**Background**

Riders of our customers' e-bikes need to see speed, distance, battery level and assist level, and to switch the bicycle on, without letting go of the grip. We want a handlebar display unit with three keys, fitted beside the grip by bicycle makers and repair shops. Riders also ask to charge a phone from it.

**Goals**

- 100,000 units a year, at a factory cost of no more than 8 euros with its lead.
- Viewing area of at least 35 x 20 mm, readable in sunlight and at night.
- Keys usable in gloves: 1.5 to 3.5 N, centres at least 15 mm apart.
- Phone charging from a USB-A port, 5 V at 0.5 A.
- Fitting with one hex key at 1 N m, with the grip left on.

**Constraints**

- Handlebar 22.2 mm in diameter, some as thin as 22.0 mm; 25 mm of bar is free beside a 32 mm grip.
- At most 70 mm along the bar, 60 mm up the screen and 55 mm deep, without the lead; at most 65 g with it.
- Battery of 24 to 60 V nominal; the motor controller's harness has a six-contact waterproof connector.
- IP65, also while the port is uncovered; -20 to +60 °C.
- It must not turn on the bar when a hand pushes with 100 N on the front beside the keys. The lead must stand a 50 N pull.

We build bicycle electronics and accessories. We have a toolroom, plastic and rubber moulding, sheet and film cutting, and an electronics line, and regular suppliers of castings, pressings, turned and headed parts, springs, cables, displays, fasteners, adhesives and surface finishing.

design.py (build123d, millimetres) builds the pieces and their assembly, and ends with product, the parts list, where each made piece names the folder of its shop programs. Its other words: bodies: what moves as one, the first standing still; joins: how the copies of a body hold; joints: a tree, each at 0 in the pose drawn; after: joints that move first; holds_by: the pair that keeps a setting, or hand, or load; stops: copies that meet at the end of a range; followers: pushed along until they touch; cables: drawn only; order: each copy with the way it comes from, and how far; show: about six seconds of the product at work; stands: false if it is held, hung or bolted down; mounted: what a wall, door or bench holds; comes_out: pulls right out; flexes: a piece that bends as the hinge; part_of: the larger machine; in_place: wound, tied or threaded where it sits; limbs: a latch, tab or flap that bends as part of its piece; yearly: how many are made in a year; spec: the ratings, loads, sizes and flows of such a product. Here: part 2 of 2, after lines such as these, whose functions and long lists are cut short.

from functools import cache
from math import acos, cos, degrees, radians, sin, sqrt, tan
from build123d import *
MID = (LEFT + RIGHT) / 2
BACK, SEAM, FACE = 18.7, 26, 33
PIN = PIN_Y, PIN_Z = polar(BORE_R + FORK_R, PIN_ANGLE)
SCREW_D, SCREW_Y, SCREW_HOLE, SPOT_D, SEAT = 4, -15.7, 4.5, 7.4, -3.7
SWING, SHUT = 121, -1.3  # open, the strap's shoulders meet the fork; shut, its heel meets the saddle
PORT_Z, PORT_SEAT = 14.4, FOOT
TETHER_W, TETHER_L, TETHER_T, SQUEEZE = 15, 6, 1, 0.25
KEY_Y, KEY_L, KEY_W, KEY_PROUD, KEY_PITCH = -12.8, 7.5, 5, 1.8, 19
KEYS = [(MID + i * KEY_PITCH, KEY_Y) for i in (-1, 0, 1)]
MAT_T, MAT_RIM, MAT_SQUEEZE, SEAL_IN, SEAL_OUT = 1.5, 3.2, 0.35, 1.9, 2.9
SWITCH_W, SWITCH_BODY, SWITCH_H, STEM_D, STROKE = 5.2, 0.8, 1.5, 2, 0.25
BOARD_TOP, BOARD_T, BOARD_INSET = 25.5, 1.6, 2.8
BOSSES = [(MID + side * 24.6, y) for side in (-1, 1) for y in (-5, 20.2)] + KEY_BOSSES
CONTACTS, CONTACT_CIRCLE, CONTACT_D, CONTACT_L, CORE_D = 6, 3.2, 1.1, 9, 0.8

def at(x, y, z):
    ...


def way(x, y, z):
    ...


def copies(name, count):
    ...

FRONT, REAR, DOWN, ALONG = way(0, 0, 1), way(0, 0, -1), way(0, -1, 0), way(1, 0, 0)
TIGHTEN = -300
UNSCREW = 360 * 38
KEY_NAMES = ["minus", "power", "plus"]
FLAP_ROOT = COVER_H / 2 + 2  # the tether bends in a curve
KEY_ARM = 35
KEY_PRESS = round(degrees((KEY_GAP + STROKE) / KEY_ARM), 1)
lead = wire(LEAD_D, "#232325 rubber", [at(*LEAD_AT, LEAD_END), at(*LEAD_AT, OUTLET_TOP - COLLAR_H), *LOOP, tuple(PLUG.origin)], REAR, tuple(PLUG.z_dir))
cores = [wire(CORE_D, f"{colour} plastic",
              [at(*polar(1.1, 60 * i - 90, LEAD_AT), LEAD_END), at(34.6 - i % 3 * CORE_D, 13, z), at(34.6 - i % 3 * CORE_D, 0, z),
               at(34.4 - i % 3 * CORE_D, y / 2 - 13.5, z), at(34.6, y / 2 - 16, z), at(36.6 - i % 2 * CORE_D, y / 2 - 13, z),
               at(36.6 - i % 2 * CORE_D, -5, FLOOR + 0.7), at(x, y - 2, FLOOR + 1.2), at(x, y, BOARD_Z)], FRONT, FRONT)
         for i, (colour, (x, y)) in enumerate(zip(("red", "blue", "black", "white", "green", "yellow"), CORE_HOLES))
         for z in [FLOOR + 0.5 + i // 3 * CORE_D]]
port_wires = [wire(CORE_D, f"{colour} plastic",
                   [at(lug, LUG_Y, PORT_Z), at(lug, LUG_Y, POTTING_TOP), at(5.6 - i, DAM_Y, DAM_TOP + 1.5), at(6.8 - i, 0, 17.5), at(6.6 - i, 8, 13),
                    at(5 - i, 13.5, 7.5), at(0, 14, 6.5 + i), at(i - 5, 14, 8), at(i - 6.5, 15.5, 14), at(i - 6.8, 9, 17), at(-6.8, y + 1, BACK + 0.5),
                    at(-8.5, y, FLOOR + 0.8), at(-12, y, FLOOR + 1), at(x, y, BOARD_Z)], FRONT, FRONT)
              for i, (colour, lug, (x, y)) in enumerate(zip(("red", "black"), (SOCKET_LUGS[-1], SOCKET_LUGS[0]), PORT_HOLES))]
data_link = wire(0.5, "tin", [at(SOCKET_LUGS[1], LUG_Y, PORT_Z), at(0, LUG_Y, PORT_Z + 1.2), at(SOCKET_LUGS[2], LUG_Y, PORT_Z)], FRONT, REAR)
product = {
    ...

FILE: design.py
    "joins": [
        ["Front shell-1", "Rear shell-1", "glue"],  # a bead of adhesive sealant in the groove; it isn't drawn
        ["Rear shell-1", "Insert-1", "overmould"], ["Hinge pin-1", "Strap-1", "press"],
        ["Grommet-1", "Rear shell-1", "snap"], ["Potting-1", "Rear shell-1", "glue"],
        ["Crimp ring-1", "Potting-1", "glue"],  # cast in, and crimped on the lead
        ["Port cover-1", "Rear shell-1", "snap"], ["Port potting-1", "Rear shell-1", "glue"], ["USB socket-1", "Port potting-1", "glue"],
        # Tape and films stick by their own adhesive
        ["Window tape-1", "Front shell-1", "glue"], ["Window-1", "Window tape-1", "glue"],
        ["Reflector-1", "Light guide-1", "glue"], ["Diffuser-1", "Light guide-1", "glue"],
        *[[part, "Board-1", "solder"] for part in ["LCD-1", *copies("Switch", 3)]],
        *[[contact, "Plug core-1", "press"] for contact in copies("Plug contact", CONTACTS)],  # barbed, but drawn plain
    ],
    "joints": [
        {"name": "strap", "type": "hinge", "on": "case", "moves": "strap", "at": at(0, *PIN), "axis": ALONG, "range": [SHUT, SWING],
         "after": {"screw": UNSCREW}, "holds_by": "hand"},
        {"name": "screw", "type": "screw", "on": "case", "moves": "screw", "at": at(0, SCREW_Y, SEAT), "axis": REAR, "pitch": 0.7,
         "range": [TIGHTEN, UNSCREW], "after": {"strap": SHUT}, "comes_out": True},
        {"name": "port flap", "type": "hinge", "on": "case", "moves": "cover", "at": at(0, PORT_SEAT - TETHER_T / 2, PORT_Z - FLAP_ROOT), "axis": ALONG,
         "range": [0, 100], "flexes": "Port cover-1", "holds_by": ["Port cover-1", "Rear shell-1"]},
        *[{"name": f"{name} switch", "type": "slide", "on": "case", "moves": f"{name} stem", "at": at(*key, BOARD_TOP), "axis": REAR, "range": [0, STROKE]}
          for name, key in zip(KEY_NAMES, KEYS)],
    ],
    "limbs": [{"name": f"{name} key", "of": "Keymat-1",
               "box": [[x - MID - KEY_L / 2 - 0.5, -KEY_W / 2 - 0.5, -1], [x - MID + KEY_L / 2 + 0.5, KEY_W / 2 + 0.5, 10]],
               "at": at(x - KEY_ARM, y, BOARD_TOP + MAT_T), "axis": way(0, 1, 0), "range": [0, KEY_PRESS]}
              for name, (x, y) in zip(KEY_NAMES, KEYS)],
    "followers": [{"joint": f"{name} switch", "between": [stem, f"{name} key"], "toward": -1} for name, stem in zip(KEY_NAMES, copies("Switch stem", 3))],
    "stops": [{"joint": "strap", "at": end, "between": ["Strap-1", "Rear shell-1"]} for end in (SHUT, SWING)],
    "cables": [lead, *cores, *port_wires, data_link],
    "order": [
        {"put": ["Insert-1"]},
        {"put": ["Rear shell-1"], "from": FRONT, "travel": 15},  # moulded round it
        {"put": ["Strap-1"], "from": REAR, "travel": 20},
        {"put": ["Hinge pin-1"], "from": ALONG, "travel": 25},
        {"put": ["Port cover-1"], "from": DOWN, "travel": 15},
        {"put": ["Grommet-1"], "from": REAR, "travel": 15},
        # The plug comes on the lead, which is fed through the grommet; the ring is crimped on above the rim and drawn back with it onto the grommet
        {"put": ["Plug-1", "Plug core-1", *copies("Plug contact", CONTACTS)], "from": [-1, 0, 0], "travel": 20},
        {"put": ["Crimp ring-1"], "from": FRONT, "travel": 15},
        {"put": ["USB socket-1"], "from": FRONT, "travel": 25},  # with its wires and link soldered on
        {"put": ["Potting-1", "Port potting-1"], "in_place": "poured"},
        {"group": "backlight", "steps": [
            {"put": ["Light guide-1"]},
            {"put": ["Reflector-1"], "from": REAR, "travel": 8},
            {"put": ["Diffuser-1"], "from": FRONT, "travel": 8}]},
        {"group": "module", "steps": [
            {"put": ["Board-1"]},
            {"put": copies("Switch", 3) + copies("Switch stem", 3), "from": FRONT, "travel": 8},
            {"put": ["@backlight"], "from": FRONT, "travel": 10},
            {"put": ["LCD-1"], "from": FRONT, "travel": 12}]},
        # The eight tails go through the module's holes and are soldered, trimmed and coated on its open front; the front shell then lies beside the rear shell
        {"group": "front", "steps": [
            {"put": ["Front shell-1"]},
            {"put": ["Window tape-1"], "from": FRONT, "travel": 8},
            {"put": ["Window-1"], "from": FRONT, "travel": 10},
            {"put": ["Keymat-1"], "from": REAR, "travel": 15},
            {"put": ["@module"], "from": REAR, "travel": 20},
            {"put": copies("Board screw", len(BOSSES)), "from": REAR, "travel": 12}]},
        {"put": ["@front"], "from": FRONT, "travel": 25},
        {"put": ["Clamp screw-1"], "from": REAR, "travel": 20},
    ],
    "show": [
        {"move": {"screw": UNSCREW}, "seconds": 1},
        {"move": {"strap": 100}, "seconds": 1},
        {"move": {"strap": 0}, "seconds": 1},
        {"move": {"screw": 0}, "seconds": 1},
        {"move": {"screw": TIGHTEN, "strap": SHUT}, "seconds": 0.4},
        {"move": {"power key": KEY_PRESS}, "seconds": 0.4},
        {"light": True, "seconds": 0.8},
        {"move": {"power key": 0, "plus key": KEY_PRESS}, "seconds": 0.4},
        {"move": {"plus key": 0, "minus key": KEY_PRESS}, "seconds": 0.4},
        {"move": {"minus key": 0, "port flap": 90}, "seconds": 0.6},
        {"move": {"port flap": 0}, "seconds": 0.5},
    ],
    "stands": False,
    "mounted": ["Rear shell-1"],  # by friction on the handlebar, between saddle and strap
    "part_of": "e-bike",
    "spec": {"volts": 48, "watts": 3.5, "ip": 65,
             "loads": [{"joint": "screw", "newton_metres": 1}, {"on": "Front shell-1", "newtons": 100, "way": REAR, "at": at(KEYS[2][0], -8, FACE)}]},
}
